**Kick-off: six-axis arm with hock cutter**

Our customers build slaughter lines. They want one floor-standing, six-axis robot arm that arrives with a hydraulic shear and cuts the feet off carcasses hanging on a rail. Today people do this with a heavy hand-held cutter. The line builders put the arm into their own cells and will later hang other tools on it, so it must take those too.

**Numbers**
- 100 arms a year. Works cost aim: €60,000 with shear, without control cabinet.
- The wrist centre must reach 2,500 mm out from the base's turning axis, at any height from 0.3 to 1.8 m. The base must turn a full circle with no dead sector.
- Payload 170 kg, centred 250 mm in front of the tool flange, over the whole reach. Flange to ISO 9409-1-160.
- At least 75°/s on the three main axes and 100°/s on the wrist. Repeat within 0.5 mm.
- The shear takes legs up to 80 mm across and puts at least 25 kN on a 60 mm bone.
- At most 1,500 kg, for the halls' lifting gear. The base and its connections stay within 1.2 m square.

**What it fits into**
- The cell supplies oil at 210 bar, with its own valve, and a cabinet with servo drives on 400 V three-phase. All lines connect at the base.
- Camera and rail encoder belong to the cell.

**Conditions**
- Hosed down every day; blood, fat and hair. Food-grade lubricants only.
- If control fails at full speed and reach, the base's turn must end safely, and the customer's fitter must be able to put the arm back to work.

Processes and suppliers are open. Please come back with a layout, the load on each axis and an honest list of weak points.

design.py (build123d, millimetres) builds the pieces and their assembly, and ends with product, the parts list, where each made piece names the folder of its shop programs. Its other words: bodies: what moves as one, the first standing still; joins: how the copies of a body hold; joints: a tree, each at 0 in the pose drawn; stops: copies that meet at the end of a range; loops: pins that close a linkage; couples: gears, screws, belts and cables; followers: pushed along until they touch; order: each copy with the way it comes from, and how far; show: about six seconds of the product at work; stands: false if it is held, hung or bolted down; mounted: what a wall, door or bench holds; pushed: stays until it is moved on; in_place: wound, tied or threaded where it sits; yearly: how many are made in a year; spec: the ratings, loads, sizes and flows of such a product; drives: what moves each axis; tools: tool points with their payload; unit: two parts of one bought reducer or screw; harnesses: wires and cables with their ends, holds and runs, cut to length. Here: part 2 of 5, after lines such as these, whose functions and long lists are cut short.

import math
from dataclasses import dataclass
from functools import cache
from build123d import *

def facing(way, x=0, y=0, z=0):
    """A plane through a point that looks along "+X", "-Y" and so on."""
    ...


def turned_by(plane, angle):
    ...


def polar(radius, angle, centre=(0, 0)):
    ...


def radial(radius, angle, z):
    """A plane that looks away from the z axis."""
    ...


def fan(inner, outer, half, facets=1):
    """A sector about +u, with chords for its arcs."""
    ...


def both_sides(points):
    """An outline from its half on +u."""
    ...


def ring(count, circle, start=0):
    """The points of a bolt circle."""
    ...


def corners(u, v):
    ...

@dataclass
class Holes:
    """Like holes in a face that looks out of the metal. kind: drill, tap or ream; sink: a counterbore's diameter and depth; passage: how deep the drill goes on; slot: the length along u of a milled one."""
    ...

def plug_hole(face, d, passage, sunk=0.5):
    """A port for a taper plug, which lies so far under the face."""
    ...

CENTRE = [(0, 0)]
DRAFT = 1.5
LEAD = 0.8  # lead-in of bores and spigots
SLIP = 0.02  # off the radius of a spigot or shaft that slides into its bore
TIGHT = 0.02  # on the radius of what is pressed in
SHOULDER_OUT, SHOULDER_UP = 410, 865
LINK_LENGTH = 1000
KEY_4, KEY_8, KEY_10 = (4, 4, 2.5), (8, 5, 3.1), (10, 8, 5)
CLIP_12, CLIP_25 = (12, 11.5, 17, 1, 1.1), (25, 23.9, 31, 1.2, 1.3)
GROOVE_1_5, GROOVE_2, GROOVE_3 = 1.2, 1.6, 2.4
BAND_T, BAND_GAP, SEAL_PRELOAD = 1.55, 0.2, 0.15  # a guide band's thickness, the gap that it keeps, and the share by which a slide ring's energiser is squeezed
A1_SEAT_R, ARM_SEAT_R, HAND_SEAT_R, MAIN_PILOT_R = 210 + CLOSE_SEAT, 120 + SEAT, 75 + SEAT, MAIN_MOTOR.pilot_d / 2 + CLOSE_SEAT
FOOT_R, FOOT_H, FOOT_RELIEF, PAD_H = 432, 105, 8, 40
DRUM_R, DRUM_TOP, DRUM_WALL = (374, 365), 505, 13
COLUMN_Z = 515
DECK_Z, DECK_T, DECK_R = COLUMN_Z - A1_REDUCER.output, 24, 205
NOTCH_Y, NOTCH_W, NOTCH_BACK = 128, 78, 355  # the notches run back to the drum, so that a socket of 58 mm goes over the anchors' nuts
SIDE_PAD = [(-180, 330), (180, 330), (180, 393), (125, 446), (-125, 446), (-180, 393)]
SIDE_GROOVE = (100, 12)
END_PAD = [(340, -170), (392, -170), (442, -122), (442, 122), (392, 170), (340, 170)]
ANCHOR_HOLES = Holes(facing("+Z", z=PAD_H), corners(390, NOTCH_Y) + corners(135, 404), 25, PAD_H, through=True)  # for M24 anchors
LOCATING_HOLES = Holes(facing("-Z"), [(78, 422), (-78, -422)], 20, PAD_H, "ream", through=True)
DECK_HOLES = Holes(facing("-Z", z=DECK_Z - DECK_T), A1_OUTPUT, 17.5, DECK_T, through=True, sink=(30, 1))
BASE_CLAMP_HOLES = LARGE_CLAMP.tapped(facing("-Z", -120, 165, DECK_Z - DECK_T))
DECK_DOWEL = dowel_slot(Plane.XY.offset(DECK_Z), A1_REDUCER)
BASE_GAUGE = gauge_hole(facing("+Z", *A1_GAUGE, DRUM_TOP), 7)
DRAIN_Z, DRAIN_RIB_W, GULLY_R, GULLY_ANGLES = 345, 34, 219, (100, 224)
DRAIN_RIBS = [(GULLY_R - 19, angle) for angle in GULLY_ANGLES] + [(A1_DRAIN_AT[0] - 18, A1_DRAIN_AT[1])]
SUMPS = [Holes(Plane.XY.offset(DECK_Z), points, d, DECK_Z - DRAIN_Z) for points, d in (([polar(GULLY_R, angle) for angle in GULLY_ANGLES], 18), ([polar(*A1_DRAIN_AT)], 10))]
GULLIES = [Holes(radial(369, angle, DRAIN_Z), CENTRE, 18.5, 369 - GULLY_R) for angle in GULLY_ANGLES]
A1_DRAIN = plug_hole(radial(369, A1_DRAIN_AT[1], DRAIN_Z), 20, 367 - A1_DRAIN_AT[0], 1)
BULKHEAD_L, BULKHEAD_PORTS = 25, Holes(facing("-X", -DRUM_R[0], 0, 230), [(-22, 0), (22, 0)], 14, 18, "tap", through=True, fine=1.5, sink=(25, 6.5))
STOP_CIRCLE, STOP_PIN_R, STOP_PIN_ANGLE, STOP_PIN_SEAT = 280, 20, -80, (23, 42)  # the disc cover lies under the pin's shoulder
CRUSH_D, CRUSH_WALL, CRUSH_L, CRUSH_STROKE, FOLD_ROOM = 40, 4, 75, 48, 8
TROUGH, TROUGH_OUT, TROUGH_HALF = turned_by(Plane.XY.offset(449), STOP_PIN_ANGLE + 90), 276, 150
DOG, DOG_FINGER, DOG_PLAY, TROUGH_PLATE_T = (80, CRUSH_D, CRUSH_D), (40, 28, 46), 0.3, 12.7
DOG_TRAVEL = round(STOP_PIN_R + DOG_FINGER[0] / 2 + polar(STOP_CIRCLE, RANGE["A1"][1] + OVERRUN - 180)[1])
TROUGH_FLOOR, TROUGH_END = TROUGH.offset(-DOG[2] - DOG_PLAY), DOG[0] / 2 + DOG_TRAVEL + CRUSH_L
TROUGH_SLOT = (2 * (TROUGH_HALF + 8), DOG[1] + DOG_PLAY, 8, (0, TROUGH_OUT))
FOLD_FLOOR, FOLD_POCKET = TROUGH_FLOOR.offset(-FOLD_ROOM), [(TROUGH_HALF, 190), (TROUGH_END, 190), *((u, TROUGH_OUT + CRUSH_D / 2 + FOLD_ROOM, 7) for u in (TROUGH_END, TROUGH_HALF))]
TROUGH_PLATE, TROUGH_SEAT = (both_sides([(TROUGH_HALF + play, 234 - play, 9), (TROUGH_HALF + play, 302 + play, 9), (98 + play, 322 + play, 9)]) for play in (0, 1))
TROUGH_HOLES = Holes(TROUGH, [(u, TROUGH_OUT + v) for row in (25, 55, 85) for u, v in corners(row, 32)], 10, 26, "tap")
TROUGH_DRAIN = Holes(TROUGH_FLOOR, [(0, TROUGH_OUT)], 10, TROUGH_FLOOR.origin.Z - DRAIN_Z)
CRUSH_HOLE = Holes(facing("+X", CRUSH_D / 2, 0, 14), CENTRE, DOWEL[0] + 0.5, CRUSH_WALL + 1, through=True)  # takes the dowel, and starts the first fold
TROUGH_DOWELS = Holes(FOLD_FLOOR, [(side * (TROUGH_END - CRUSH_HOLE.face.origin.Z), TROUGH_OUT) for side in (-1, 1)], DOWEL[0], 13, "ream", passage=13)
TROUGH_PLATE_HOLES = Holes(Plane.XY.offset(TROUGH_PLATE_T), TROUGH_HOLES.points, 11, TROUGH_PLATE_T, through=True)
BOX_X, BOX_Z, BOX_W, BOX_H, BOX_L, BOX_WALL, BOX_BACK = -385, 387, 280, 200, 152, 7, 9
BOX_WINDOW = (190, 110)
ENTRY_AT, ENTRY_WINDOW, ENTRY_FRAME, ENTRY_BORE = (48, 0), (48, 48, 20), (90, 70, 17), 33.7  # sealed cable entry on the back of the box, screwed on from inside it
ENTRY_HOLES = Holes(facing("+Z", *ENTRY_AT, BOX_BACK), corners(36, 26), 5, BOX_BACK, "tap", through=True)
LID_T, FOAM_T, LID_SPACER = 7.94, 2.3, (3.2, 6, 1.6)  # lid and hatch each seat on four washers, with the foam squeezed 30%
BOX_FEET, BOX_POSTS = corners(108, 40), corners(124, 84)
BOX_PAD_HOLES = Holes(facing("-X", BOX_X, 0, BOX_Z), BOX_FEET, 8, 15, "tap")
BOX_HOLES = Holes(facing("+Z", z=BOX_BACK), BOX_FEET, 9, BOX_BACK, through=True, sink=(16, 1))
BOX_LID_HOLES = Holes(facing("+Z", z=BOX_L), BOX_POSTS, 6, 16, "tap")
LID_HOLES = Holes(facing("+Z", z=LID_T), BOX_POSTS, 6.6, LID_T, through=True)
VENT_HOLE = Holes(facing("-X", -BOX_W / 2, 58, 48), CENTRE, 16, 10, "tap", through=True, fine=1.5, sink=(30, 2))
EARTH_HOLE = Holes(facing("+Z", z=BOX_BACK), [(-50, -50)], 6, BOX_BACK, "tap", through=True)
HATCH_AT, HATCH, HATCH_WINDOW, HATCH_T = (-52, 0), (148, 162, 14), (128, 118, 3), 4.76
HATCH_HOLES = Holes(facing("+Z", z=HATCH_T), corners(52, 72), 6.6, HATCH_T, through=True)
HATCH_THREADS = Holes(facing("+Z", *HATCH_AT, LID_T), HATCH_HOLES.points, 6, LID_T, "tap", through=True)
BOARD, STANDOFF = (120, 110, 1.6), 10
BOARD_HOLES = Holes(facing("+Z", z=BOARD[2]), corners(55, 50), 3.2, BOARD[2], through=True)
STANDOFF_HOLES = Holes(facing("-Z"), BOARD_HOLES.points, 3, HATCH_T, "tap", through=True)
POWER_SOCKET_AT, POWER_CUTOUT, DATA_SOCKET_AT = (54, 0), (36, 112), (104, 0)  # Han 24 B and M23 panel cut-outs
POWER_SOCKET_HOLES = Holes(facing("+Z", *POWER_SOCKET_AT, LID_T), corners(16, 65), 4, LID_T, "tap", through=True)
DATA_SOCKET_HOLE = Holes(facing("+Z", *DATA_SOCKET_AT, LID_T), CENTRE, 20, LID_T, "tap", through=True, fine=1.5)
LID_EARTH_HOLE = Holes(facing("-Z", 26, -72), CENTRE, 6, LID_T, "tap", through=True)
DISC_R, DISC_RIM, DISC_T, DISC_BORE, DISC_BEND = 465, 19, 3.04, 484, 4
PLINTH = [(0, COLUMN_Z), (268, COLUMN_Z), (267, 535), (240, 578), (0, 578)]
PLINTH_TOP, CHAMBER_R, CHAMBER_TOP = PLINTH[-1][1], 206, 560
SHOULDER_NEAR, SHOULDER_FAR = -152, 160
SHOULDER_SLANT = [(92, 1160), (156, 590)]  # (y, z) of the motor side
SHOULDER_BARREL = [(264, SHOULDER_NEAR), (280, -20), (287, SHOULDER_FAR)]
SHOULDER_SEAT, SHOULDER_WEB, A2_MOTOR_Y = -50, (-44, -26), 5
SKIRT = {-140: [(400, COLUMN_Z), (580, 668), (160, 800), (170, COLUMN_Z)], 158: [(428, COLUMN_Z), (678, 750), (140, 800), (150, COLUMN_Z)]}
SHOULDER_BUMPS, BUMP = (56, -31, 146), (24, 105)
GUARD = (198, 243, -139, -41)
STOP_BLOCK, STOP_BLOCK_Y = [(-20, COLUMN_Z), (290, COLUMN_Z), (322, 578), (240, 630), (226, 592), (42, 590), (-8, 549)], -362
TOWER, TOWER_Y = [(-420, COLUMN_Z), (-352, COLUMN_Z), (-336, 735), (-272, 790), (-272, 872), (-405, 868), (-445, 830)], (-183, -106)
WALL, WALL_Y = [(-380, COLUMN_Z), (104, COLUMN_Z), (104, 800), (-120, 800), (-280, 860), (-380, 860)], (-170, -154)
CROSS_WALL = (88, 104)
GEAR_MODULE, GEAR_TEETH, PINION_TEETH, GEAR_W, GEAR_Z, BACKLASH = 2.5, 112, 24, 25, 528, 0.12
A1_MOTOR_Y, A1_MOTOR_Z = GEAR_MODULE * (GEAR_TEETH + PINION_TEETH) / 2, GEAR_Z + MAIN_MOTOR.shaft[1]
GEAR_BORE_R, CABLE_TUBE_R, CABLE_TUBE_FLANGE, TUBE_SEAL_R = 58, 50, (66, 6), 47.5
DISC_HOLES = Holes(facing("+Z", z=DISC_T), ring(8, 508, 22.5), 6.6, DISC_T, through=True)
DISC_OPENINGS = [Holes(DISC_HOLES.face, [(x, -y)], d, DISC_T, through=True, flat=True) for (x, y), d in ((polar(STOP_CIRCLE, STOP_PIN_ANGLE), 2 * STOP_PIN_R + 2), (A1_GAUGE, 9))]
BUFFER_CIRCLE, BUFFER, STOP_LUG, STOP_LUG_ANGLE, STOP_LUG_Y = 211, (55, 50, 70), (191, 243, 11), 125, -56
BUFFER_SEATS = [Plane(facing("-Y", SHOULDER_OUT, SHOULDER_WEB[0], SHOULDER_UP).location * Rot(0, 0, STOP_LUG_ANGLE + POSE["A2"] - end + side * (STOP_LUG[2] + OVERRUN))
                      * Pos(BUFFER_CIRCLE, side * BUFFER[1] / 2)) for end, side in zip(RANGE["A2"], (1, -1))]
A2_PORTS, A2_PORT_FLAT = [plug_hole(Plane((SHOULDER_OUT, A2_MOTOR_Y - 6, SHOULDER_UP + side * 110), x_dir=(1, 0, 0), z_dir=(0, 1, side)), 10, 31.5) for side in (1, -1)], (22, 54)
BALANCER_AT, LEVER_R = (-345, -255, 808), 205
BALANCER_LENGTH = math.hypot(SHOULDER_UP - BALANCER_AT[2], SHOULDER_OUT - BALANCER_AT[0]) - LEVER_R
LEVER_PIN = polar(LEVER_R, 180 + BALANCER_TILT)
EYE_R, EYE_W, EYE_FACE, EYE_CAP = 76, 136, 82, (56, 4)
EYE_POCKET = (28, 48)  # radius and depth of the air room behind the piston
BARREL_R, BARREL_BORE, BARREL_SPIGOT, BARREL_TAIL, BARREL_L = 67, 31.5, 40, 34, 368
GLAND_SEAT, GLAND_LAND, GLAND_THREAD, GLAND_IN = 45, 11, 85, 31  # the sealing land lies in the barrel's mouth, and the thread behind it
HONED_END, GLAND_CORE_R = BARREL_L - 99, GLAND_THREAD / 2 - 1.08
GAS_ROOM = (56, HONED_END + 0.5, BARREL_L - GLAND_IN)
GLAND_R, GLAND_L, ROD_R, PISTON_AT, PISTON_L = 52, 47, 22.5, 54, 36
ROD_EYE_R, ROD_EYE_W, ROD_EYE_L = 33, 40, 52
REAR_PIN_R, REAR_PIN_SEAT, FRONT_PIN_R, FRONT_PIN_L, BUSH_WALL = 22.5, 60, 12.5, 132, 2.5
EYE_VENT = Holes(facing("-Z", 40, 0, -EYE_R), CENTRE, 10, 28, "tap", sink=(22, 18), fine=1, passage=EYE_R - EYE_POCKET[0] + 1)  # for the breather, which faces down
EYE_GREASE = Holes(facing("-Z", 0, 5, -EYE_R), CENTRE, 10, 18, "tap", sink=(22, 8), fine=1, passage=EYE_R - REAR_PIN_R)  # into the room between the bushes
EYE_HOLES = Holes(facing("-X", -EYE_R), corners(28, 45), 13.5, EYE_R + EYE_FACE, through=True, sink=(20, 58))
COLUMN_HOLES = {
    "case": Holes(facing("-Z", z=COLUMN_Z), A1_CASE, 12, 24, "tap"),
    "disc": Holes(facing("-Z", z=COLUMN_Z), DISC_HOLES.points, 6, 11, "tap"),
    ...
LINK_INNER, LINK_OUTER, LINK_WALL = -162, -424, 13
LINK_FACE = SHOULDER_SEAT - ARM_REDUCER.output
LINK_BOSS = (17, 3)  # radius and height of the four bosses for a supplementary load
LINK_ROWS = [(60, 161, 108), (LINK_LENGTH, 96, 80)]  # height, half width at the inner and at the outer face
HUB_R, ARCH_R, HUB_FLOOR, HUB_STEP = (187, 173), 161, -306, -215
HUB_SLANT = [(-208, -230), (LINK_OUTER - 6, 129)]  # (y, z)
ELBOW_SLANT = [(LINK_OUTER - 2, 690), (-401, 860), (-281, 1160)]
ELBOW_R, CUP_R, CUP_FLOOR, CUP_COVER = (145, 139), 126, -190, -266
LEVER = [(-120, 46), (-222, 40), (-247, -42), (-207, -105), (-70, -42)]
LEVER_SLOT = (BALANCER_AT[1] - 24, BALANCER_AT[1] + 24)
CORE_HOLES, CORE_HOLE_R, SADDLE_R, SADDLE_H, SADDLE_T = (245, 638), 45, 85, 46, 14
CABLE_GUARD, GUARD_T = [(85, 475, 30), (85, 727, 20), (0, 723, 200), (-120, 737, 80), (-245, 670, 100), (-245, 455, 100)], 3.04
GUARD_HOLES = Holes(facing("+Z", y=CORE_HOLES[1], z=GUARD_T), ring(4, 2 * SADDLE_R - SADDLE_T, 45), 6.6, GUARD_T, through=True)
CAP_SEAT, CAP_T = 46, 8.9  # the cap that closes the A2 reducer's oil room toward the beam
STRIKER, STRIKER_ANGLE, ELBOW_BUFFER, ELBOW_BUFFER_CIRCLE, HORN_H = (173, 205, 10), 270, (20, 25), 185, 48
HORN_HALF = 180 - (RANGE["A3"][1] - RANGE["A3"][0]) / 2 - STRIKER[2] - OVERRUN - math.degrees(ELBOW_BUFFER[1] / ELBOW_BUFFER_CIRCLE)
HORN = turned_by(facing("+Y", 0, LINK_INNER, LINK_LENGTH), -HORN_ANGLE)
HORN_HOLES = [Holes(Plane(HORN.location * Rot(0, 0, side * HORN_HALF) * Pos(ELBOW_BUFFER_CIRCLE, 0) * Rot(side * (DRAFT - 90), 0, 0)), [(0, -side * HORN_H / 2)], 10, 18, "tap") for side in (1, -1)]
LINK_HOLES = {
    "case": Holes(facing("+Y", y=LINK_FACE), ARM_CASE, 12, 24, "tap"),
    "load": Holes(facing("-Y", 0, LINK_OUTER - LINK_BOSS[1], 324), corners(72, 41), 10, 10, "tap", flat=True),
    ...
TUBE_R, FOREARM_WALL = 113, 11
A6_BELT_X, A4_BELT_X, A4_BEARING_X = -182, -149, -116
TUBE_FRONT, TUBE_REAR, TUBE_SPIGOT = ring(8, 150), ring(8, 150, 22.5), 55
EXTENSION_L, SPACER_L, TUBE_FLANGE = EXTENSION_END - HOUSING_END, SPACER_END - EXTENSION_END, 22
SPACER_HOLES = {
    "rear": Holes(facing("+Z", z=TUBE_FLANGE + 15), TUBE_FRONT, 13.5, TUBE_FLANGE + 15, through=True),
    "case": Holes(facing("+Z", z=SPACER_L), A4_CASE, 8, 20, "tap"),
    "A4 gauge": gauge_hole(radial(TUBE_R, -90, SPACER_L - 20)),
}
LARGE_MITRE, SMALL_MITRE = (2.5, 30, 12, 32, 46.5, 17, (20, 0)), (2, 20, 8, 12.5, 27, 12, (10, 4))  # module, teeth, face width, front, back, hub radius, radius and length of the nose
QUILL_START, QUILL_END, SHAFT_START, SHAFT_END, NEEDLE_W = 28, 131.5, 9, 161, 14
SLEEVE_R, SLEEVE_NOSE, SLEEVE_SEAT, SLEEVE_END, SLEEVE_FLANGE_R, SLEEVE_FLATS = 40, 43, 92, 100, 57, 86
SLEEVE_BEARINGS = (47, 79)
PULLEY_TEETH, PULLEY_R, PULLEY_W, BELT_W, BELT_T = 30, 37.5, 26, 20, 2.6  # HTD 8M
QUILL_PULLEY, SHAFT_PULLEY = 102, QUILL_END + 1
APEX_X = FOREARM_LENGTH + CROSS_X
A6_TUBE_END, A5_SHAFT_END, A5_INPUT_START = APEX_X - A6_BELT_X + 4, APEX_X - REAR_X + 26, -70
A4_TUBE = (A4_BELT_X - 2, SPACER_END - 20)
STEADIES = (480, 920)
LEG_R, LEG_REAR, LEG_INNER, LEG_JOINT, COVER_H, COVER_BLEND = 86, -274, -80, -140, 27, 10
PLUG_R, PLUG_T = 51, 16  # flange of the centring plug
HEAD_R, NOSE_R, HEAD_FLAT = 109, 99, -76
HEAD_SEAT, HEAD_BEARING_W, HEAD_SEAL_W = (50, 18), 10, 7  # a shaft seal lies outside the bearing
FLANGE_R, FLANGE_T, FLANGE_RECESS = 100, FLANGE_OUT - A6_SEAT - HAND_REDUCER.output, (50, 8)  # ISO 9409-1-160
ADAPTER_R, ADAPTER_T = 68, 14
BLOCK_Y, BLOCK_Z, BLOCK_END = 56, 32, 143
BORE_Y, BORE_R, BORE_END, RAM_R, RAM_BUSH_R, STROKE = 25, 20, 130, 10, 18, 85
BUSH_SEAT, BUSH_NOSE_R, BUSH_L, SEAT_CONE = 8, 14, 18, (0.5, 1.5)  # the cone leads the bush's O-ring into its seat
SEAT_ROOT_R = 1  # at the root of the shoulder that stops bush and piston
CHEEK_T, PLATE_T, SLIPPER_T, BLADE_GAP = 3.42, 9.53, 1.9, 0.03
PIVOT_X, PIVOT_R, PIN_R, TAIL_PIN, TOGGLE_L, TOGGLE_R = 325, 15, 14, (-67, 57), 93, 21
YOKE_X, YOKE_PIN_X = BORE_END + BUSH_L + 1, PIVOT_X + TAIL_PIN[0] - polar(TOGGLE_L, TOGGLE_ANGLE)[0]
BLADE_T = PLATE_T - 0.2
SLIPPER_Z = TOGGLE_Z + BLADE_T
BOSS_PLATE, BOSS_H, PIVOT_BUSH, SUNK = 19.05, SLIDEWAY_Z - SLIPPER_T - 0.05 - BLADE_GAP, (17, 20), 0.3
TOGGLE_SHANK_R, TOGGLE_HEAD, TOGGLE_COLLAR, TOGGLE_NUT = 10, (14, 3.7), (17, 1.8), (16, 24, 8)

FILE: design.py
BARREL = [(BARREL_BORE, -BARREL_TAIL, LEAD), (BARREL_SPIGOT - SLIP, -BARREL_TAIL, LEAD), (BARREL_SPIGOT - SLIP, 0), (BARREL_R, 0, 1), (BARREL_R, BARREL_L, 3),
          (GLAND_SEAT + LEAD, BARREL_L), (GLAND_SEAT, BARREL_L - 2), (GLAND_SEAT, BARREL_L - GLAND_LAND - 1), (GLAND_THREAD / 2, BARREL_L - GLAND_LAND - 1, LEAD),
          (GLAND_THREAD / 2, GAS_ROOM[1]), (GLAND_CORE_R, GAS_ROOM[1]), (GLAND_CORE_R, HONED_END), (BARREL_BORE, HONED_END, 1.5)]
GLAND = [(ROD_R + BAND_GAP, -GLAND_IN, LEAD), (GLAND_THREAD / 2, -GLAND_IN, 1.2), (GLAND_THREAD / 2, -GLAND_LAND), (GLAND_SEAT - 0.04, -GLAND_LAND, 0.5), (GLAND_SEAT - 0.04, 0),
         (GLAND_R, 0, 0.5), (GLAND_R, GLAND_L, 2), (ROD_R + BAND_GAP, GLAND_L, LEAD)]
BACK_UP_T = 1.3  # the back-up ring lies on the O-ring's air side
GLAND_GROOVE, GLAND_RELIEF = (GLAND_SEAT - GROOVE_3, -7 - BACK_UP_T, -3), (GLAND_THREAD / 2 - 1.5, -GLAND_LAND - 3.15, -GLAND_LAND)
# From the gas outward: guide band, rod seal, oil chamber, rod seal, guide band and wiper; the seals' grooves are to ISO 7425-2
ROD_SEAL_GROOVES, ROD_BAND_GROOVES, ROD_WIPER_GROOVE = [(27.85, z, z + 4.2) for z in (-15, 20)], [(ROD_R + BAND_T, z, z + 9.7) for z in (-28, 28)], (26.5, 40, 44)
# 33 ml of oil cover the rod at any tilt, wet both seals and stand between the gas and the air
OIL_CHAMBER, GLAND_FILLER = (32, -6, 16), plug_hole(radial(GLAND_R, 60, 10), 10, 21, 1)
GLAND_SPANNER = Holes(Plane.XY.offset(GLAND_L), ring(2, 76), 8, 8)
GAS_PISTON = [(0, -14), (24, -14, 1), (24, 0), (BARREL_BORE - 0.04, 0, 1), (BARREL_BORE - 0.04, PISTON_L, 1), (0, PISTON_L)]
GAS_PISTON_GROOVES = [(26, z, z + 4.2) for z in (5, 20)]  # ISO 7425-1
PISTON_GREASE_GROOVE = (28, 12.5, 16.7)  # packed with grease between the two seals
GAS_PISTON_HOLES = {"rod": Holes(Plane.XY.offset(PISTON_L), CENTRE, 24, 35, "tap", flat=True), "spanner": Holes(facing("-Z", z=-14), ring(2, 36), 6, 6)}
ROD_L = round(BALANCER_LENGTH - ROD_EYE_L - PISTON_AT - PISTON_L)
ROD_END = 30
ROD = [(0, -ROD_END), (12, -ROD_END, 2), (12, 0), (ROD_R, 0, 2), (ROD_R, ROD_L, 2), (12, ROD_L), (12, ROD_L + ROD_END, 2), (0, ROD_L + ROD_END)]
ROD_RELIEFS = [(9.8, -6, 0), (9.8, ROD_L, ROD_L + 6)]
REAR_PIN = [(0, -43), (10, -43, 2), (10, 0), (REAR_PIN_R - SLIP, 0, 1), (REAR_PIN_R - SLIP, 190.3), (30, 190.3, 0.5), (30, 200, 1), (0, 200)]
REAR_PIN_RELIEF = (8.2, -5, 0)
# Only the land in the lever's first lug is a press fit; the journal has 0.09 of play in the bush, once pressing has closed that by 0.035
FRONT_LAND = LINK_INNER - LEVER_SLOT[1] - 1
FRONT_PIN = [(0, -FRONT_PIN_L), (FRONT_PIN_R - 0.012, -FRONT_PIN_L, 1.5), (FRONT_PIN_R - 0.012, -FRONT_LAND), (FRONT_PIN_R + TIGHT, -FRONT_LAND), (FRONT_PIN_R + TIGHT, 0, 1), (0, 0)]
PULLER_HOLE = Holes(Plane.XY, CENTRE, 10, 16, "tap", fine=1, passage=86)  # takes the grease nipple
FRONT_PIN_GREASE = Holes(facing("+X", FRONT_PIN_R + 0.2, 0, -84), CENTRE, 4, FRONT_PIN_R)
REAR_BUSH, FRONT_BUSH = ([(r + 0.05, 0, 0.5), (r + BUSH_WALL + TIGHT, 0, LEAD), (r + BUSH_WALL + TIGHT, length, LEAD), (r + 0.05, length, 0.5)] for r, length in ((REAR_PIN_R, 50), (FRONT_PIN_R, ROD_EYE_W)))
# O-rings at the bushes' open ends keep the grease in and the wash water out
REAR_BUSH_GROOVE, FRONT_BUSH_GROOVES = (REAR_PIN_R + GROOVE_1_5, 1.5, 3.5), [(FRONT_PIN_R + GROOVE_1_5, z, z + 2) for z in (1.5, ROD_EYE_W - 3.5)]
FRONT_GREASE_GROOVE = (FRONT_PIN_R + 0.8, 27.5, 30.5)
A3_SHAFT = [(0, -100), (16 - 0.01, -100, 1.5), (16 - 0.01, -45.8), (17.5, -45.8, 0.5), (17.5, 26), (23, 26, 1), (23, 80, 1), (16, 80, LEAD), (16, 33.7), (0, 33.7)]
SPACER_FLOOR, A4_SEAL = SPACER_HOLES["rear"].depth, (31, 8)
SPACER = [(28, -4), (TUBE_SPIGOT - SLIP, -4, LEAD), (TUBE_SPIGOT - SLIP, 0), (TUBE_R, 0, 2), (TUBE_R, SPACER_L, 2), (90, SPACER_L, LEAD),
          (90, SPACER_FLOOR), (A4_SEAL[0], SPACER_FLOOR, LEAD), (A4_SEAL[0], SPACER_FLOOR - A4_SEAL[1]), (28, SPACER_FLOOR - A4_SEAL[1])]
SLEEVE = [(23.5, SLEEVE_NOSE, 0.5), (SLEEVE_R - 0.005, SLEEVE_NOSE, LEAD), (SLEEVE_R - 0.005, SLEEVE_SEAT), (SLEEVE_FLANGE_R, SLEEVE_SEAT, 0.5), (SLEEVE_FLANGE_R, SLEEVE_END, 0.5),
          (18.5, SLEEVE_END, 0.5), (18.5, SLEEVE_BEARINGS[1] + 12), (23.5, SLEEVE_BEARINGS[1] + 12)]
SLEEVE_GROOVE, SLEEVE_SEAL_GROOVE = (24.75, SLEEVE_BEARINGS[0] - 1.85, SLEEVE_BEARINGS[0]), (SLEEVE_R - GROOVE_2, 85, 87.65)
# Where the lip seals run, from z to z: induction-hardened, and plunge-ground without lead
SLEEVE_TRACK, QUILL_TRACK, A3_TRACK = (-HEAD_FLAT - HEAD_SEAL_W - 2, -LEG_INNER), (SLEEVE_END - 7.5, SLEEVE_END), (-44, -32)
BEARING_SPACER = [(12.6, 0, 0.3), (15.5, 0, 0.3), (15.5, 20, 0.3), (12.6, 20, 0.3)]
QUILL = [(8, QUILL_START, 0.3), (12.5, QUILL_START, 0.5), (12.5, QUILL_END, 0.5), (8, QUILL_END, 0.3),
         (8, QUILL_END - NEEDLE_W), (6.5, QUILL_END - NEEDLE_W), (6.5, QUILL_START + NEEDLE_W), (8, QUILL_START + NEEDLE_W)]
QUILL_CLIPS = (LARGE_MITRE[3] - CLIP_25[4], SLEEVE_BEARINGS[1] + 12, QUILL_PULLEY - CLIP_25[4], QUILL_PULLEY + PULLEY_W)
CROSS_SHAFT, A5_INPUT_SHAFT = ([(0, start), (6, start, 0.5), (6, SHAFT_END, 0.5), (0, SHAFT_END)] for start in (SHAFT_START, A5_INPUT_START))
CROSS_CLIPS, INPUT_CLIPS = (SMALL_MITRE[3] - CLIP_12[4], SHAFT_PULLEY + PULLEY_W), (QUILL_START - 1 - CLIP_12[4], SHAFT_PULLEY + PULLEY_W)
STEADY, STEADY_SLIT = [(5.65, 0), (7.4, 0, 0.3), (7.4, 16, 0.3), (5.65, 16)], 1.6  # slit, so that it springs over the shaft
STEADY_GROOVES = [(STEADY[0][0], z, z + STEADY[-1][1]) for z in STEADIES]
CENTRING_PLUG = [(0, -36), (25 - 2 * SLIP, -36, LEAD), (25 - 2 * SLIP, -PLUG_T), (PLUG_R, -PLUG_T, 0.5), (PLUG_R, 0, 0.5), (0, 0)]
TOOL_FLANGE = [(0, -FLANGE_T - 4), (25 - SLIP, -FLANGE_T - 4, LEAD), (25 - SLIP, -FLANGE_T), (88, -FLANGE_T, 1), (88, -29), (FLANGE_R, -29, 1), (FLANGE_R, 0, 1),
               (FLANGE_RECESS[0], 0, LEAD), (FLANGE_RECESS[0], -FLANGE_RECESS[1]), (0, -FLANGE_RECESS[1])]
FLANGE_GROOVE = (FLANGE_R - 5, -17, -12)
ADAPTER = [(0, -7), (FLANGE_RECESS[0] - SLIP, -7, LEAD), (FLANGE_RECESS[0] - SLIP, 0), (ADAPTER_R, 0, 0.5), (ADAPTER_R, ADAPTER_T, 1), (0, ADAPTER_T)]
RAM_L, RAM_COLLAR = YOKE_X - ADAPTER_T, (RAM_BUSH_R - 1, BORE_END - ADAPTER_T - STROKE)  # the collar ends the stroke over the bush's shoulder
RAM = [(0, 0), (12, 0, 0.5), (12, 10), (BORE_R - BAND_GAP, 10, 1), (BORE_R - BAND_GAP, 26, 1), (RAM_COLLAR[0], 26), (*RAM_COLLAR, 0.5), (RAM_R - 0.02, RAM_COLLAR[1]),
       (RAM_R - 0.02, RAM_L, 0.5), (6, RAM_L), (6, RAM_L + 15, 1), (0, RAM_L + 15)]
RAM_GROOVE, RAM_BAND_GROOVE = (16.25, 14, 17.2), (BORE_R - BAND_T, 19.5, 23.5)  # ISO 7425-1
RAM_RELIEF, RAM_SPANNER = (4.8, RAM_L, RAM_L + 2.65), Holes(facing("-Z"), ring(2, 14), 5, 5)
# Pressing the bush in closes its bore by 0.03, and leaves 0.09 of play
RAM_BUSH = [(RAM_R + 0.04, 0, 0.5), (RAM_BUSH_R + TIGHT, 0, 0.5), (RAM_BUSH_R + TIGHT, BUSH_SEAT, SEAT_ROOT_R), (BUSH_NOSE_R - 0.2, BUSH_SEAT), (BUSH_NOSE_R - 0.2, BUSH_L, 0.3), (RAM_R + 0.04, BUSH_L, 0.3)]
RAM_BUSH_GROOVE, RAM_WIPER_GROOVE = (13.65, 2, 5.2), (12.4, 13, 16.7)  # ISO 7425-2
BUSH_SEAL_GROOVE = (RAM_BUSH_R - GROOVE_2, 3, 5.65)
COLLAR_Z = SLIPPER_Z + 0.05 - BLADE_GAP  # sleeve and pin count from the blade's inner face
NUT_Z = COLLAR_Z + TOGGLE_COLLAR[1]
TOGGLE_SLEEVE = [(TOGGLE_SHANK_R, BLADE_T, 0.3), (PIN_R - SLIP, BLADE_T, 0.3), (PIN_R - SLIP, COLLAR_Z), (TOGGLE_COLLAR[0], COLLAR_Z), (TOGGLE_COLLAR[0], NUT_Z, 0.3), (TOGGLE_SHANK_R, NUT_Z, 0.3)]
TOGGLE_PIN = [(0, SUNK), (TOGGLE_HEAD[0], SUNK, 0.3), (TOGGLE_HEAD[0], SUNK + TOGGLE_HEAD[1]), (TOGGLE_SHANK_R - 0.01, SUNK + TOGGLE_HEAD[1]), (TOGGLE_SHANK_R - 0.01, NUT_Z - 3.5, 0.5),
              (TOGGLE_NUT[0] / 2, NUT_Z - 3.5), (TOGGLE_NUT[0] / 2, NUT_Z + TOGGLE_NUT[2] + 2.5, 1), (0, NUT_Z + TOGGLE_NUT[2] + 2.5)]
TOGGLE_RELIEF, TOGGLE_SPANNER = (6.6, TOGGLE_PIN[5][1], TOGGLE_PIN[5][1] + 3.15), Holes(facing("-Z", z=SUNK), ring(2, 12), 4, 3)
PIVOT_HEAD = (36, 8)  # across flats, height
PIVOT_BOLT = [(0, -BLOCK_Z - 25), (8, -BLOCK_Z - 25, 1), (8, 1 - BLOCK_Z), (PIVOT_R - SLIP, 1 - BLOCK_Z, LEAD), (PIVOT_R - SLIP, BLOCK_Z), (20.4, BLOCK_Z), (20.4, BLOCK_Z + PIVOT_HEAD[1], 1.5),
              (0, BLOCK_Z + PIVOT_HEAD[1])]
PIVOT_RELIEF = (6.6, -2.15 - BLOCK_Z, 1 - BLOCK_Z)
PIVOT_GREASE = [Holes(facing("+Z", z=PIVOT_BOLT[-1][1]), CENTRE, 5, 8, "tap", passage=PIVOT_BOLT[-1][1]), Holes(facing("+X", PIVOT_R + 0.2), CENTRE, 4, PIVOT_R)]  # feeds both bushes
CHEEK_POST = [(0, -BLOCK_Z), (7.5, -BLOCK_Z, 0.5), (7.5, BLOCK_Z, 0.5), (0, BLOCK_Z)]
POST_HOLES = [Holes(facing(way, z=z), CENTRE, 10, 17, "tap") for way, z in (("+Z", BLOCK_Z), ("-Z", -BLOCK_Z))]

# Keys in the shafts: key, radius of the shaft, middle, length
# The mitre gears are pressed on, which alone carries the peak torque; their keys have square ends, and bear 35 and 61 MPa at rated torque
GEAR_KEY, SMALL_GEAR_KEY = (KEY_8, 12.5, 39.5, 20), (KEY_4, 6, 19.75, 18)
QUILL_KEY, SHAFT_KEY = (KEY_8, 12.5, QUILL_PULLEY + PULLEY_W / 2, 20), (KEY_4, 6, SHAFT_PULLEY + PULLEY_W / 2, 20)
A5_INPUT_KEY, A5_MOTOR_KEY = (KEY_4, 6, A5_INPUT_START + 14, 20), (KEY_4, 6, A5_SHAFT_END - 14, 20)
A6_TUBE_KEY = (KEY_8, 12.5, APEX_X - A6_BELT_X - PULLEY_W / 2, 20)
A4_TUBE_KEYS = [(KEY_8, 22.5, A4_BELT_X + PULLEY_W / 2, 20), (KEY_8, 22.5, A4_TUBE[1] - 18, 20)]
A3_KEY, A3_SLOT = (KEY_10, 16, -75, 40), ((10, 12, 9), 23, 65, 56)


# ---------------------------------------------------------------- features

def outline(points):
    """A flat face through (u, v) points; a third number rounds that corner."""
    clockwise = sum(a[0] * b[1] - a[1] * b[0] for a, b in zip(points, points[1:] + points[:1])) < 0
    face = Face(Wire.make_polygon([p[:2] for p in (points[::-1] if clockwise else points)]))
    for u, v, radius in (p for p in points if len(p) > 2):
        face = face.fillet_2d(radius, [face.vertices().sort_by_distance((u, v, 0))[0]])
    return face


def oblong(width, height, radius=0, centre=(0, 0)):
    return [(centre[0] + u, centre[1] + v, radius)[:3 if radius else 2] for u, v in corners(width / 2, height / 2)]


def chamfered(profile):
    """A turned profile of (r, z) points; a third number chamfers that corner."""
    points = []
    for before, corner, after in zip(profile[-1:] + profile[:-1], profile, profile[1:] + profile[:1]):
        if len(corner) == 2:
            points.append(corner)
            continue
        for other in (before, after):
            share = corner[2] / math.dist(corner[:2], other[:2])
            points.append((corner[0] + (other[0] - corner[0]) * share, corner[1] + (other[1] - corner[1]) * share))
    return points


def spun(section, plane=Plane.XY, mode=Mode.ADD):
    """Revolves a face drawn in (r, z) about the plane's normal."""
    add(plane * Solid.revolve(Plane.XZ * section, 360, Axis.Z), mode=mode)


def turned(profile, plane=Plane.XY, mode=Mode.ADD):
    spun(outline(chamfered(profile)), plane, mode)


def post(radius, start, end, plane=Plane.XY, mode=Mode.ADD, end_radius=None):
    turned([(0, start), (radius, start), (end_radius or radius, end), (0, end)], plane, mode)


def bore(plane, *steps, lead=LEAD):
    """A bore under a face, in steps of (radius, depth), with a lead-in at its mouth."""
    profile, top = [(0, 0), (steps[0][0] + lead, 0)] if lead else [(0, 0)], lead
    for radius, depth in steps:
        profile += [(radius, -top), (radius, -depth)]
        top = depth
    turned(profile + [(0, -top)], plane, Mode.SUBTRACT)


def prism(points, plane, length, mode=Mode.ADD, taper=0):
    """Extrudes an outline along the plane's normal."""
    extrude(plane * (outline(points) if isinstance(points, list) else points), length, dir=plane.z_dir, taper=taper, mode=mode)


def side_prism(points, near, far, mode=Mode.ADD):
    """Extrudes an outline of (x, z) points between two values of y."""
    prism(points, facing("-Y", y=far), far - near, mode)


def sector(inner, outer, start, end):
    rim, hub = ([polar(r, a) for a in (start, (start + end) / 2, end)] for r in (outer, inner))
    return Face(Wire([Edge.make_three_point_arc(*rim), Edge.make_line(rim[2], hub[2]), Edge.make_three_point_arc(*hub[::-1]), Edge.make_line(hub[0], rim[0])]))


def arched(arc, *points):
    """A face bounded by an arc through three points, and by straight lines from its end back to its start."""
    path = [arc[-1], *points, arc[0]]
    return Face(Wire([Edge.make_three_point_arc(*arc), *(Edge.make_line(a, b) for a, b in zip(path, path[1:]))]))


def drill(*patterns):
    for holes in patterns:
        if holes.slot:
            extrude(holes.slot_outlines(), holes.depth, dir=-holes.face.z_dir, mode=Mode.SUBTRACT)
            continue
        r, core, (sink_d, sink_depth) = holes.d / 2, holes.drill_d / 2, holes.sink
        profile = [(0, 0), (sink_d / 2, 0), (sink_d / 2, -sink_depth)] if sink_d else [(0, 0)]
        profile += [(r, -sink_depth), (r, -holes.depth)]
        if holes.drill_depth > holes.depth:
            profile += [(core, -holes.depth), (core, -holes.drill_depth)]
        point = 0 if holes.through or holes.flat else core / math.tan(math.radians(59))
        cutter = Solid.revolve(Plane.XZ * outline(profile + [(0, -holes.drill_depth - point)]), 360, Axis.Z)
        add([holes.face.location * Pos(u, v) * cutter for u, v in holes.points], mode=Mode.SUBTRACT)


def keyseat(key, shaft_r, middle, length):
    """The pocket for a key, on the +y side of a shaft along z."""
    prism(key_outline(key, length), facing("+Y", 0, shaft_r - key[2], middle), key[1], Mode.SUBTRACT)


def key_outline(key, length):
    with BuildSketch() as sketch:
        SlotOverall(length, key[0], rotation=90)
    return sketch.face()


def keyway(key, bore_r, start, end):
    """The slot for a key, on the +y side of a bore along z."""
    top = keyway_top(key, bore_r)
    prism(oblong(key[0], top, centre=(0, top / 2)), Plane.XY.offset(start), end - start, Mode.SUBTRACT)


def keyway_top(key, bore_r):
    return bore_r + key[1] - key[2] + 0.2


def clip_grooves(clip, *starts):
    for z in starts:
        turned([(clip[1] / 2, z), (clip[0], z), (clip[0], z + clip[4]), (clip[1] / 2, z + clip[4])], mode=Mode.SUBTRACT)


def flank(module, teeth, backlash):
    """Radius and half angle of the gap between two involute teeth, at root, base, pitch and tip circle."""
    pitch_r, pressure = module * teeth / 2, math.radians(20)
    base_r, root_r = pitch_r * math.cos(pressure), pitch_r - 1.25 * module

    def half_gap(radius):
        angle = math.acos(min(base_r / radius, 1))
        return math.degrees((math.pi * module / 2 + backlash) / (2 * pitch_r) + math.tan(angle) - angle - math.tan(pressure) + pressure)
    return [(r, half_gap(r)) for r in (root_r, max(base_r, root_r + module / 4), pitch_r, pitch_r + module)]


def gear_outline(module, teeth):
    """A spur gear with a tooth on +x."""
    steps, pitch, edges = flank(module, teeth, BACKLASH), 360 / teeth, []
    for k in range(teeth):
        down, up, following = ([polar(r, (k + at) * pitch + side * a) for r, a in steps] for at, side in ((0.5, -1), (0.5, 1), (1.5, -1)))
        edges += [Edge.make_three_point_arc(*down[:0:-1]), Edge.make_line(down[1], down[0]), Edge.make_line(down[0], up[0]), Edge.make_line(up[0], up[1]),
                  Edge.make_three_point_arc(*up[1:]), Edge.make_line(up[-1], following[-1])]
    return Face(Wire(edges))


# ---------------------------------------------------------------- base and column

@cache
def base_skin():
    with BuildPart() as part:
        spun(outline([(0, FOOT_RELIEF), (FOOT_R, FOOT_RELIEF), (FOOT_R - 2.5, FOOT_H - 3, 4), (DRUM_R[0] + 6, FOOT_H), (0, FOOT_H)]))
        for x, y in corners(NOTCH_BACK + 50, NOTCH_Y):
            prism(oblong(100, NOTCH_W, 14, (x, y)), Plane.XY.offset(PAD_H), FOOT_H, Mode.SUBTRACT, -DRAFT)
        for side in (1, -1):
            pad = [(x, side * y) for x, y in SIDE_PAD]
            prism(oblong(2 * SIDE_PAD[1][0], 160, centre=(0, side * 400)), Plane.XY.offset(PAD_H), FOOT_H, Mode.SUBTRACT, -DRAFT)
            prism(pad, Plane.XY.offset(FOOT_RELIEF), PAD_H - FOOT_RELIEF, taper=DRAFT)
            prism([(side * x, y) for x, y in END_PAD], Plane.XY.offset(FOOT_RELIEF), PAD_H - FOOT_RELIEF, taper=DRAFT)
            prism(oblong(SIDE_GROOVE[0], 160, centre=(0, side * 400)), Plane.XY.offset(PAD_H - SIDE_GROOVE[1]), PAD_H, Mode.SUBTRACT, -DRAFT)
        for sole in base_soles():
            prism(sole, Plane.XY, FOOT_RELIEF)
        spun(outline([(0, FOOT_RELIEF), (DRUM_R[0] + 7, FOOT_RELIEF), (DRUM_R[0] + 4, FOOT_H + 3), (DRUM_R[0], FOOT_H + 7), (DRUM_R[1], DRUM_TOP), (DRUM_R[1] - 20, DRUM_TOP),
                      (250, DECK_Z - 4, 20), (DECK_R + 4, DECK_Z - 4), (DECK_R, DECK_Z), (0, DECK_Z)]))
        # ledge for the A1 stop's trough
        prism(both_sides([(175, 229), (175, 305), (105, 338), (0, 354)]), TROUGH.offset(-95), 97, taper=DRAFT)
        prism(both_sides([(176, 220), (176, 300), (156, 313), (100, 328), (0, 343)]), TROUGH.offset(2), 60, Mode.SUBTRACT, -DRAFT)
        for side in (1, -1):
            prism([(side * u, *rest) for u, *rest in FOLD_POCKET], FOLD_FLOOR, 110, Mode.SUBTRACT, -DRAFT)
        # pad for the connector box
        prism([(BOX_X - 6, -BOX_W / 2 - 9), (-325, -BOX_W / 2 - 9), (-346, 0), (-325, BOX_W / 2 + 9), (BOX_X - 6, BOX_W / 2 + 9)], Plane.XY.offset(BOX_Z - BOX_H / 2), BOX_H, taper=1.2)
    return part.part


def base_soles():
    """The four faces that stand on the floor."""
    return [outline([(x, side * y) for x, y in SIDE_PAD]) for side in (1, -1)] + [outline([(side * x, y) for x, y in END_PAD]) for side in (1, -1)]

@cache
def base_room():
    """The hollow for the cable loop"""
    inner = [r - DRUM_WALL for r in DRUM_R]
    with BuildPart() as part:
        spun(outline([(0, -60), (inner[0] - 3, -60), (inner[0] + 3, FOOT_RELIEF), (inner[0], FOOT_H), (inner[1], DRUM_TOP - 14, 5), (256, DECK_Z - DECK_T, 20),
                      (76, DECK_Z - DECK_T), (76, DECK_Z + 4), (70, DECK_Z + 60), (0, DECK_Z + 60)]))
        for start, end in [(a + 27, a + 59) for a in (0, 180)] + [(a - 59, a - 27) for a in (0, 180)] + [(a - 10, a + 10) for a in (0, 180)]:
            prism(sector(340, FOOT_R - 18, start, end), Plane.XY.offset(-3), FOOT_H - 15)
        prism(oblong(2 * (END_PAD[2][0] - 16), 116, 10), Plane.XY.offset(-3), PAD_H - 12)
        prism(oblong(*BOX_WINDOW, 20), facing("-X", -335, 0, BOX_Z), 58)
        prism(oblong(2 * TROUGH_END + 40, 220, centre=(0, 290)), FOLD_FLOOR.offset(-10), 120, Mode.SUBTRACT)
        prism(oblong(300, 56, 10, (0, 273)), FOLD_FLOOR.offset(-80), 70)
        for seat in TROUGH_DOWELS.seats():
            post(12, -22, 0, Plane(seat), Mode.SUBTRACT)
        for start, angle in DRAIN_RIBS:
            prism(oblong(220, DRAIN_RIB_W, 10, (start + 110, 0)), turned_by(Plane.XY.offset(DRAIN_Z - DRAIN_RIB_W / 2), angle), 180, Mode.SUBTRACT)
    return part.part


@cache
def base_casting():
    with BuildPart() as part:
        add(base_skin())
        add(base_room(), mode=Mode.SUBTRACT)
    return part.part


def make_base():
    with BuildPart() as part:
        add(base_casting())
        bore(Plane.XY.offset(DECK_Z), (80, DECK_T))
        prism(oblong(BOX_W + 40, BOX_H + 2), facing("-X", BOX_X, 0, BOX_Z), 20, Mode.SUBTRACT)
        prism(TROUGH_SEAT, TROUGH, 3, Mode.SUBTRACT)
        prism(oblong(*TROUGH_SLOT), TROUGH.offset(-DOG[2] - DOG_PLAY), DOG[2] + DOG_PLAY, Mode.SUBTRACT)
        drill(ANCHOR_HOLES, LOCATING_HOLES, DECK_HOLES, BOX_PAD_HOLES, BASE_CLAMP_HOLES, DECK_DOWEL, BASE_GAUGE, TROUGH_HOLES, TROUGH_DOWELS, TROUGH_DRAIN, *SUMPS, *GULLIES, A1_DRAIN, BULKHEAD_PORTS)
    return part.part


def make_stop_dog():
    with BuildPart() as part:
        prism(oblong(*DOG[:2], 3), facing("-Z"), DOG[2])
        prism(oblong(*DOG_FINGER[:2], 3), Plane.XY, DOG_FINGER[2])
    return part.part


@cache
def make_a1_buffer():
    return lathe_piece(tube(CRUSH_D / 2 - CRUSH_WALL, CRUSH_D / 2, 0, CRUSH_L), holes=[CRUSH_HOLE])


def trough_plate_outline():
    window = oblong(DOG_FINGER[0] + 2 * (DOG_TRAVEL + CRUSH_STROKE + 2), DOG_FINGER[1] + 1, 3, (0, TROUGH_OUT))
    return Face(outline(TROUGH_PLATE).wire(), [outline(window).wire()])


def make_trough_plate():
    with BuildPart() as part:
        prism(trough_plate_outline(), Plane.XY, TROUGH_PLATE_T)
        drill(TROUGH_PLATE_HOLES)
    return part.part


@cache
def box_casting():
    with BuildPart() as part:
        prism(oblong(BOX_W, BOX_H, 10), Plane.XY, BOX_L, taper=1.1)
        u, v = BOX_W / 2 - BOX_WALL - 2, BOX_H / 2 - BOX_WALL - 2
        notch = [(u, v - 16, 4), (u - 16, v - 16, 8), (u - 16, v, 4)]
        room = [(su * a, sv * b, r) for su, sv in corners(1, 1) for a, b, r in notch[::su * sv]]
        prism(room, Plane.XY.offset(BOX_HOLES.depth), BOX_L, Mode.SUBTRACT)
        prism(oblong(*ENTRY_WINDOW, ENTRY_AT), Plane.XY, BOX_L, Mode.SUBTRACT)
    return part.part


def make_connector_box():
    with BuildPart() as part:
        add(box_casting())
        drill(BOX_HOLES, BOX_LID_HOLES, VENT_HOLE, EARTH_HOLE, ENTRY_HOLES)
    return part.part


def lid_outline():
    return Face(outline(oblong(BOX_W - 6, BOX_H - 6, 8)).wire(), [outline(window).wire() for window in (oblong(*POWER_CUTOUT, 3, POWER_SOCKET_AT), oblong(*HATCH_WINDOW, HATCH_AT))])


def make_box_lid():
    with BuildPart() as part:
        prism(lid_outline(), Plane.XY, LID_T)
        drill(LID_HOLES, HATCH_THREADS, POWER_SOCKET_HOLES, DATA_SOCKET_HOLE, LID_EARTH_HOLE)
    return part.part


def make_box_gasket():
    with BuildPart() as part:
        with BuildSketch():
            RectangleRounded(BOX_W - 6, BOX_H - 6, 8)
            RectangleRounded(BOX_W - 22, BOX_H - 22, 44, mode=Mode.SUBTRACT)
            with Locations(BOX_POSTS):
                Circle(LID_SPACER[1] + 0.3, mode=Mode.SUBTRACT)
        extrude(amount=FOAM_T)
    return part.part


def make_box_hatch():
    with BuildPart() as part:
        prism(oblong(*HATCH), Plane.XY, HATCH_T)
        drill(HATCH_HOLES, STANDOFF_HOLES)
    return part.part


def make_hatch_gasket():
    with BuildPart() as part:
        with BuildSketch():
            RectangleRounded(*HATCH)
            RectangleRounded(*HATCH_WINDOW, mode=Mode.SUBTRACT)
            with Locations(HATCH_HOLES.points):
                Circle(LID_SPACER[1] + 0.3, mode=Mode.SUBTRACT)
        extrude(amount=FOAM_T)
    return part.part


def make_resolver_board():
    with BuildPart() as part:
        prism(oblong(*BOARD[:2]), Plane.XY, BOARD[2])
        drill(BOARD_HOLES)
    return part.part


@cache
def column_hollows():
    """The gear chamber and the pockets in the underside"""
    with BuildPart() as part:
        spun(outline([(0, COLUMN_Z), (CHAMBER_R + 1, COLUMN_Z), (CHAMBER_R, CHAMBER_TOP, 3), (46, CHAMBER_TOP), (46, PLINTH_TOP), (0, PLINTH_TOP)]))
        prism([(95, -346, 8), (274, -346, 8), (274, -182, 8), (205, -182, 8), (140, -236), (95, -256, 8)], Plane.XY.offset(COLUMN_Z), 59)
        prism([(250, -122, 8), (385, -122, 8), (412, 120, 8), (250, 120, 8), (276, 0)], Plane.XY.offset(COLUMN_Z), 64)
        side_prism([(182, 576, 6), (290, 576), (290, 545), (415, 545), (450, 582, 4), (330, 590), (250, 624), (182, 688, 6)], -120, 118)
        prism(sector(237, 255, 73, 107), Plane.XY.offset(COLUMN_Z), 62)
    return part.part


@cache
def column_casting():
    axis, near = facing("+Y", SHOULDER_OUT, 0, SHOULDER_UP), facing("-Y", SHOULDER_OUT, SHOULDER_WEB[0], SHOULDER_UP)
    pivot = facing("+Y", BALANCER_AT[0], 0, BALANCER_AT[2])
    with BuildPart() as dome:
        turned([(0, PLINTH_TOP), (238, PLINTH_TOP), (182, 642), (0, 642)])
        side_prism(oblong(600, 2000), WALL_Y[0] + 4, 300, Mode.SUBTRACT)
    with BuildPart() as part:
        # shoulder housing on its skirt
        spun(arched(SHOULDER_BARREL, (0, SHOULDER_FAR), (0, SHOULDER_NEAR)), axis.rotated((0, 180, 0)))
        loft([facing("-Y", y=y) * outline(points) for y, points in SKIRT.items()], ruled=True)
        for angle in SHOULDER_BUMPS:
            x, z = polar(SHOULDER_BARREL[1][0] - 9, angle, (SHOULDER_OUT, SHOULDER_UP))
            spun(outline([(0, -BUMP[1]), (BUMP[0] - 5, -BUMP[1] + 8, 18), (BUMP[0] + 3, BUMP[1] - 8, 24), (0, BUMP[1])]), facing("+Y", x, -22, z))
        spun(outline([(0, -160), (253, -160), (248, SHOULDER_WEB[0], 4), (122, SHOULDER_WEB[0]), (116, SHOULDER_SEAT), (0, SHOULDER_SEAT)]), axis, Mode.SUBTRACT)
        prism(sector(*GUARD), near, SHOULDER_WEB[0] - SHOULDER_NEAR - 2)
        # abutments behind the A2 buffers
        for seat, side in zip(BUFFER_SEATS, (1, -1)):
            prism(oblong(68, 30, centre=(3, side * (BUFFER[1] / 2 + 16))), seat, BUFFER[2])
        # ribbed motor side
        spun(outline([(0, 165), (273, 165), (265, SHOULDER_WEB[1], 6), (128, SHOULDER_WEB[1], 6), (126, A2_MOTOR_Y), (86, A2_MOTOR_Y), (85, -19), (0, -19)]), axis, Mode.SUBTRACT)
        for k in range(8):
            rib = Plane(axis.location * Rot(0, 0, 45 * k + 17) * Rot(90, 0, 0)).offset(-7)
            prism([(120, -30), (273, -30), (273, 85), (255, 85), (140, 0), (120, 0)], rib, 14)
        post(46, -60, 0, axis, Mode.SUBTRACT)
        for port in A2_PORTS:
            prism(oblong(*A2_PORT_FLAT), port.face, 20, Mode.SUBTRACT, -DRAFT)
        prism([*SHOULDER_SLANT, (200, SHOULDER_SLANT[1][1]), (200, SHOULDER_SLANT[0][1])], facing("+X"), 800, Mode.SUBTRACT)
        # plinth with the A1 motor's seat, stop block, wall and the counterbalance's tower
        turned(PLINTH)
        add(dome.part)
        prism(oblong(196, 196, 24, (0, A1_MOTOR_Y)), Plane.XY.offset(COLUMN_Z), A1_MOTOR_Z - COLUMN_Z, taper=DRAFT)
        side_prism(STOP_BLOCK, STOP_BLOCK_Y, WALL_Y[0] + 6)
        side_prism([(200, COLUMN_Z), *STOP_BLOCK[1:5]], WALL_Y[0], -138)
        side_prism(WALL, *WALL_Y)
        side_prism(tube(*CROSS_WALL, PLINTH_TOP - 5, WALL[2][1]), WALL_Y[0], 50)
        side_prism(TOWER, *TOWER_Y)  # solid, against the twist of the overhung pin
        prism([(-410, WALL_Y[0] + 2), (-150, WALL_Y[0] + 2), (-200, 150), (-410, -60)], Plane.XY.offset(COLUMN_Z), 16)
        post(40, *TOWER_Y, pivot)
        post(REAR_PIN_R - 4, TOWER_Y[0], TOWER_Y[0] + 56, pivot, Mode.SUBTRACT)
        add(column_hollows(), mode=Mode.SUBTRACT)
    return part.part


def make_column():
    with BuildPart() as part:
        add(column_casting())
        bore(facing("-Z", z=COLUMN_Z), (A1_SEAT_R, 10))
        bore(Plane.XY.offset(PLINTH_TOP), (CABLE_TUBE_FLANGE[0] + 1, 1), (CABLE_TUBE_R, 20), lead=0)
        bore(COLUMN_HOLES["A1 motor"].face, (MAIN_PILOT_R, 5), (35, A1_MOTOR_Z - CHAMBER_TOP + 3))
        bore(facing("-Y", SHOULDER_OUT, SHOULDER_SEAT, SHOULDER_UP), (50, 32))
        bore(COLUMN_HOLES["A2 motor"].face, (MAIN_PILOT_R, 27))
        bore(facing("-Y", BALANCER_AT[0], TOWER_Y[0], BALANCER_AT[2]), (28, 1), (REAR_PIN_R, REAR_PIN_SEAT), (11, 80), lead=0)
        bore(facing("+Y", BALANCER_AT[0], TOWER_Y[1], BALANCER_AT[2]), (22, 1), lead=0)
        bore(facing("-Z", *polar(STOP_CIRCLE, STOP_PIN_ANGLE), COLUMN_Z), STOP_PIN_SEAT, lead=0)
        drill(*COLUMN_HOLES.values(), *A2_PORTS)
    return part.part


def make_disc_cover():
    with BuildPart() as part:
        spun(outline([(DISC_BORE / 2, 0), (DISC_R, 0, DISC_BEND + DISC_T), (DISC_R, DISC_RIM), (DISC_R - DISC_T, DISC_RIM), (DISC_R - DISC_T, DISC_T, DISC_BEND), (DISC_BORE / 2, DISC_T)]))
        drill(DISC_HOLES, *DISC_OPENINGS)
    return part.part


# ---------------------------------------------------------------- link arm

def link_section(z, wall=0, outer=LINK_OUTER):
    (low, *wide), (high, *narrow) = LINK_ROWS
    inner_half, outer_half = (a + (b - a) * (z - low) / (high - low) - wall for a, b in zip(wide, narrow))
    foot = (8,) if wall else ()
    return Plane.XY.offset(z) * outline([(-inner_half, LINK_INNER - wall, *foot), (-outer_half, outer + wall, 8), (outer_half, outer + wall, 8), (inner_half, LINK_INNER - wall, *foot)])


@cache
def link_skin():
    hub, elbow, across = facing("+Y"), facing("+Y", z=LINK_LENGTH), facing("+X", -300)
    with BuildPart() as part:
        loft([link_section(row[0]) for row in LINK_ROWS], ruled=True)
        turned([(0, LINK_FACE), (HUB_R[0] - 2, LINK_FACE), (HUB_R[0], LINK_INNER), (HUB_R[1], LINK_OUTER), (0, LINK_OUTER)], hub)
        post(ELBOW_R[0], LINK_INNER, LINK_OUTER, elbow, end_radius=ELBOW_R[1])
        prism([*HUB_SLANT, (-500, 0), (-500, -230)], across, 600, Mode.SUBTRACT)
        prism([*ELBOW_SLANT, (-500, 1160), (-500, 690)], across, 600, Mode.SUBTRACT)
        for seat in LINK_HOLES["load"].seats(-LINK_BOSS[1]):
            post(LINK_BOSS[0], 0, LINK_BOSS[1], Plane(seat), end_radius=LINK_BOSS[0] - 2)
        # arch over the shoulder, and the lever for the counterbalance
        post(ARCH_R - 4, HUB_FLOOR, LINK_OUTER - 1, hub, Mode.SUBTRACT, ARCH_R)
        prism([(-60, 46), (-260, 46), (-260, -200), (-60, -200)], facing("-Y", y=HUB_FLOOR), 120, Mode.SUBTRACT, -DRAFT)
        prism([LEVER[-1], (-260, -60), (-260, -260), (30, -260)], facing("-Y", y=HUB_STEP), 120, Mode.SUBTRACT, -DRAFT)
        prism(LEVER[:-1] + [(-20, -20)], facing("-Y", y=LINK_INNER), LINK_INNER - HUB_FLOOR, taper=1.2)
        # cup at the elbow; its floor closes the A3 reducer's oil room, and has a stem for the cover's screw
        turned([(0, CUP_COVER + 2), (16, CUP_COVER + 2), (19, CUP_FLOOR - 18), (56, CUP_FLOOR - 13), (57, CUP_FLOOR - 3), (104, CUP_FLOOR - 3), (112, CUP_FLOOR - 13), (115, CUP_COVER - 3),
                (CUP_R - 1, CUP_COVER - 3), (CUP_R + 3, LINK_OUTER), (0, LINK_OUTER)], elbow, Mode.SUBTRACT)
        # saddle that the cable loop to the forearm bends over
        spun(outline([(SADDLE_R - SADDLE_T, 0), (SADDLE_R, 0), (SADDLE_R - 1, SADDLE_H), (SADDLE_R - SADDLE_T + 1, SADDLE_H)]), facing("+Y", 0, LINK_INNER, CORE_HOLES[1]))
        # lug that meets the A2 buffers
        lug = turned_by(facing("+Y", y=LINK_INNER), -STOP_LUG_ANGLE)
        prism(fan(*STOP_LUG), lug, STOP_LUG_Y - LINK_INNER, taper=1.2)
        prism(fan(170, 200, STOP_LUG[2] - 1), lug, LINK_FACE - LINK_INNER - 3, taper=1.2)
        # horn for the A3 buffers, with two gussets to the elbow's boss
        prism(fan(156, STRIKER[1], HORN_HALF, 4), HORN, HORN_H, taper=DRAFT)
        prism(fan(136, STRIKER[1], HORN_HALF, 4), HORN.reverse(), 4, taper=DRAFT)
        for side in (1, -1):
            prism(fan(136, STRIKER[1] - 2, 9), turned_by(HORN.reverse(), side * (HORN_HALF - 10)), 40, taper=DRAFT)
    return part.part


@cache
def link_room():
    """The hollow of the beam with its three core prints"""
    with BuildPart() as part:
        side_prism([(-138, -55, 10), (-58, -20), (2, -155, 10), (105, -125, 60), (163, -30, 60), (150, 60, 60), (112, 120), (112, 200), (-112, 200), (-128, 60, 20)],
                   HUB_FLOOR + 15, LINK_INNER - LINK_WALL - 4)
        prism([*((y + 17, z) for y, z in HUB_SLANT), (-500, 0), (-500, -230)], facing("+X", -300), 600, Mode.SUBTRACT)
        loft([link_section(ARCH_R + 16, LINK_WALL), link_section(690, LINK_WALL), link_section(850, LINK_WALL, -401)], ruled=True)
        prism(fan(150, 270, STOP_LUG[2] + 2), turned_by(facing("-Y", y=LINK_INNER), STOP_LUG_ANGLE), 40, Mode.SUBTRACT)
        turned([(0, -199), (116, -199), (117, LINK_FACE + 4), (110, LINK_FACE + 60), (0, LINK_FACE + 60)], facing("+Y"))
        for z in CORE_HOLES:
            turned([(0, -190), (CORE_HOLE_R - 3, -190), (CORE_HOLE_R - 3, LINK_INNER), (CORE_HOLE_R - 5, LINK_INNER + 25), (0, LINK_INNER + 25)], facing("+Y", z=z))
    return part.part


@cache
def link_casting():
    with BuildPart() as part:
        add(link_skin())
        add(link_room(), mode=Mode.SUBTRACT)
        prism(sector(160, 280, 150, 240), facing("-Y", y=LEVER_SLOT[1]), LEVER_SLOT[1] - LEVER_SLOT[0], Mode.SUBTRACT)
    return part.part


def make_link_arm():
    with BuildPart() as part:
        add(link_casting())
        bore(LINK_HOLES["case"].face, (ARM_SEAT_R, CAP_SEAT))
        bore(facing("+Y", 0, LINK_INNER, LINK_LENGTH), (50, LINK_INNER - CUP_FLOOR))
        bore(facing("-Y", 0, CUP_COVER - 3, LINK_LENGTH), (CUP_R - 3.4, 1), (CUP_R - 4, 8), lead=0)
        bore(facing("+Y", LEVER_PIN[0], LINK_INNER, LEVER_PIN[1]), (FRONT_PIN_R, FRONT_PIN_L + 1), lead=0)
        for z in CORE_HOLES:
            bore(facing("+Y", 0, LINK_INNER, z), (CORE_HOLE_R, LINK_WALL))
        drill(*LINK_HOLES.values(), *HORN_HOLES)
    return part.part


def make_cable_guard():
    with BuildPart() as part:
        prism(CABLE_GUARD, Plane.XY, GUARD_T)
        drill(GUARD_HOLES)
    return part.part


@cache
def balancer_eye_casting():
    with BuildPart() as part:
        cap = [(0, -EYE_W / 2), (EYE_CAP[0], -EYE_W / 2), (EYE_CAP[0] + 2, EYE_CAP[1] - EYE_W / 2)]
        spun(outline([*cap, (EYE_R - 2, cap[-1][1], 5), (EYE_R, 0), (EYE_R - 2, EYE_W / 2, 5), (0, EYE_W / 2)]), facing("+Y").rotated((0, 180, 0)))
        post(BARREL_R - 1, 0, EYE_FACE, facing("+X"))
    return part.part


def make_balancer_eye():
    with BuildPart() as part:
        add(balancer_eye_casting())
        bore(facing("-Y", y=-EYE_W / 2), (31, 10), (REAR_PIN_R + BUSH_WALL, EYE_W), lead=0)
        bore(facing("+X", EYE_FACE), (BARREL_SPIGOT, BARREL_TAIL + 1), EYE_POCKET)
        drill(EYE_HOLES, EYE_VENT, EYE_GREASE)
    return part.part
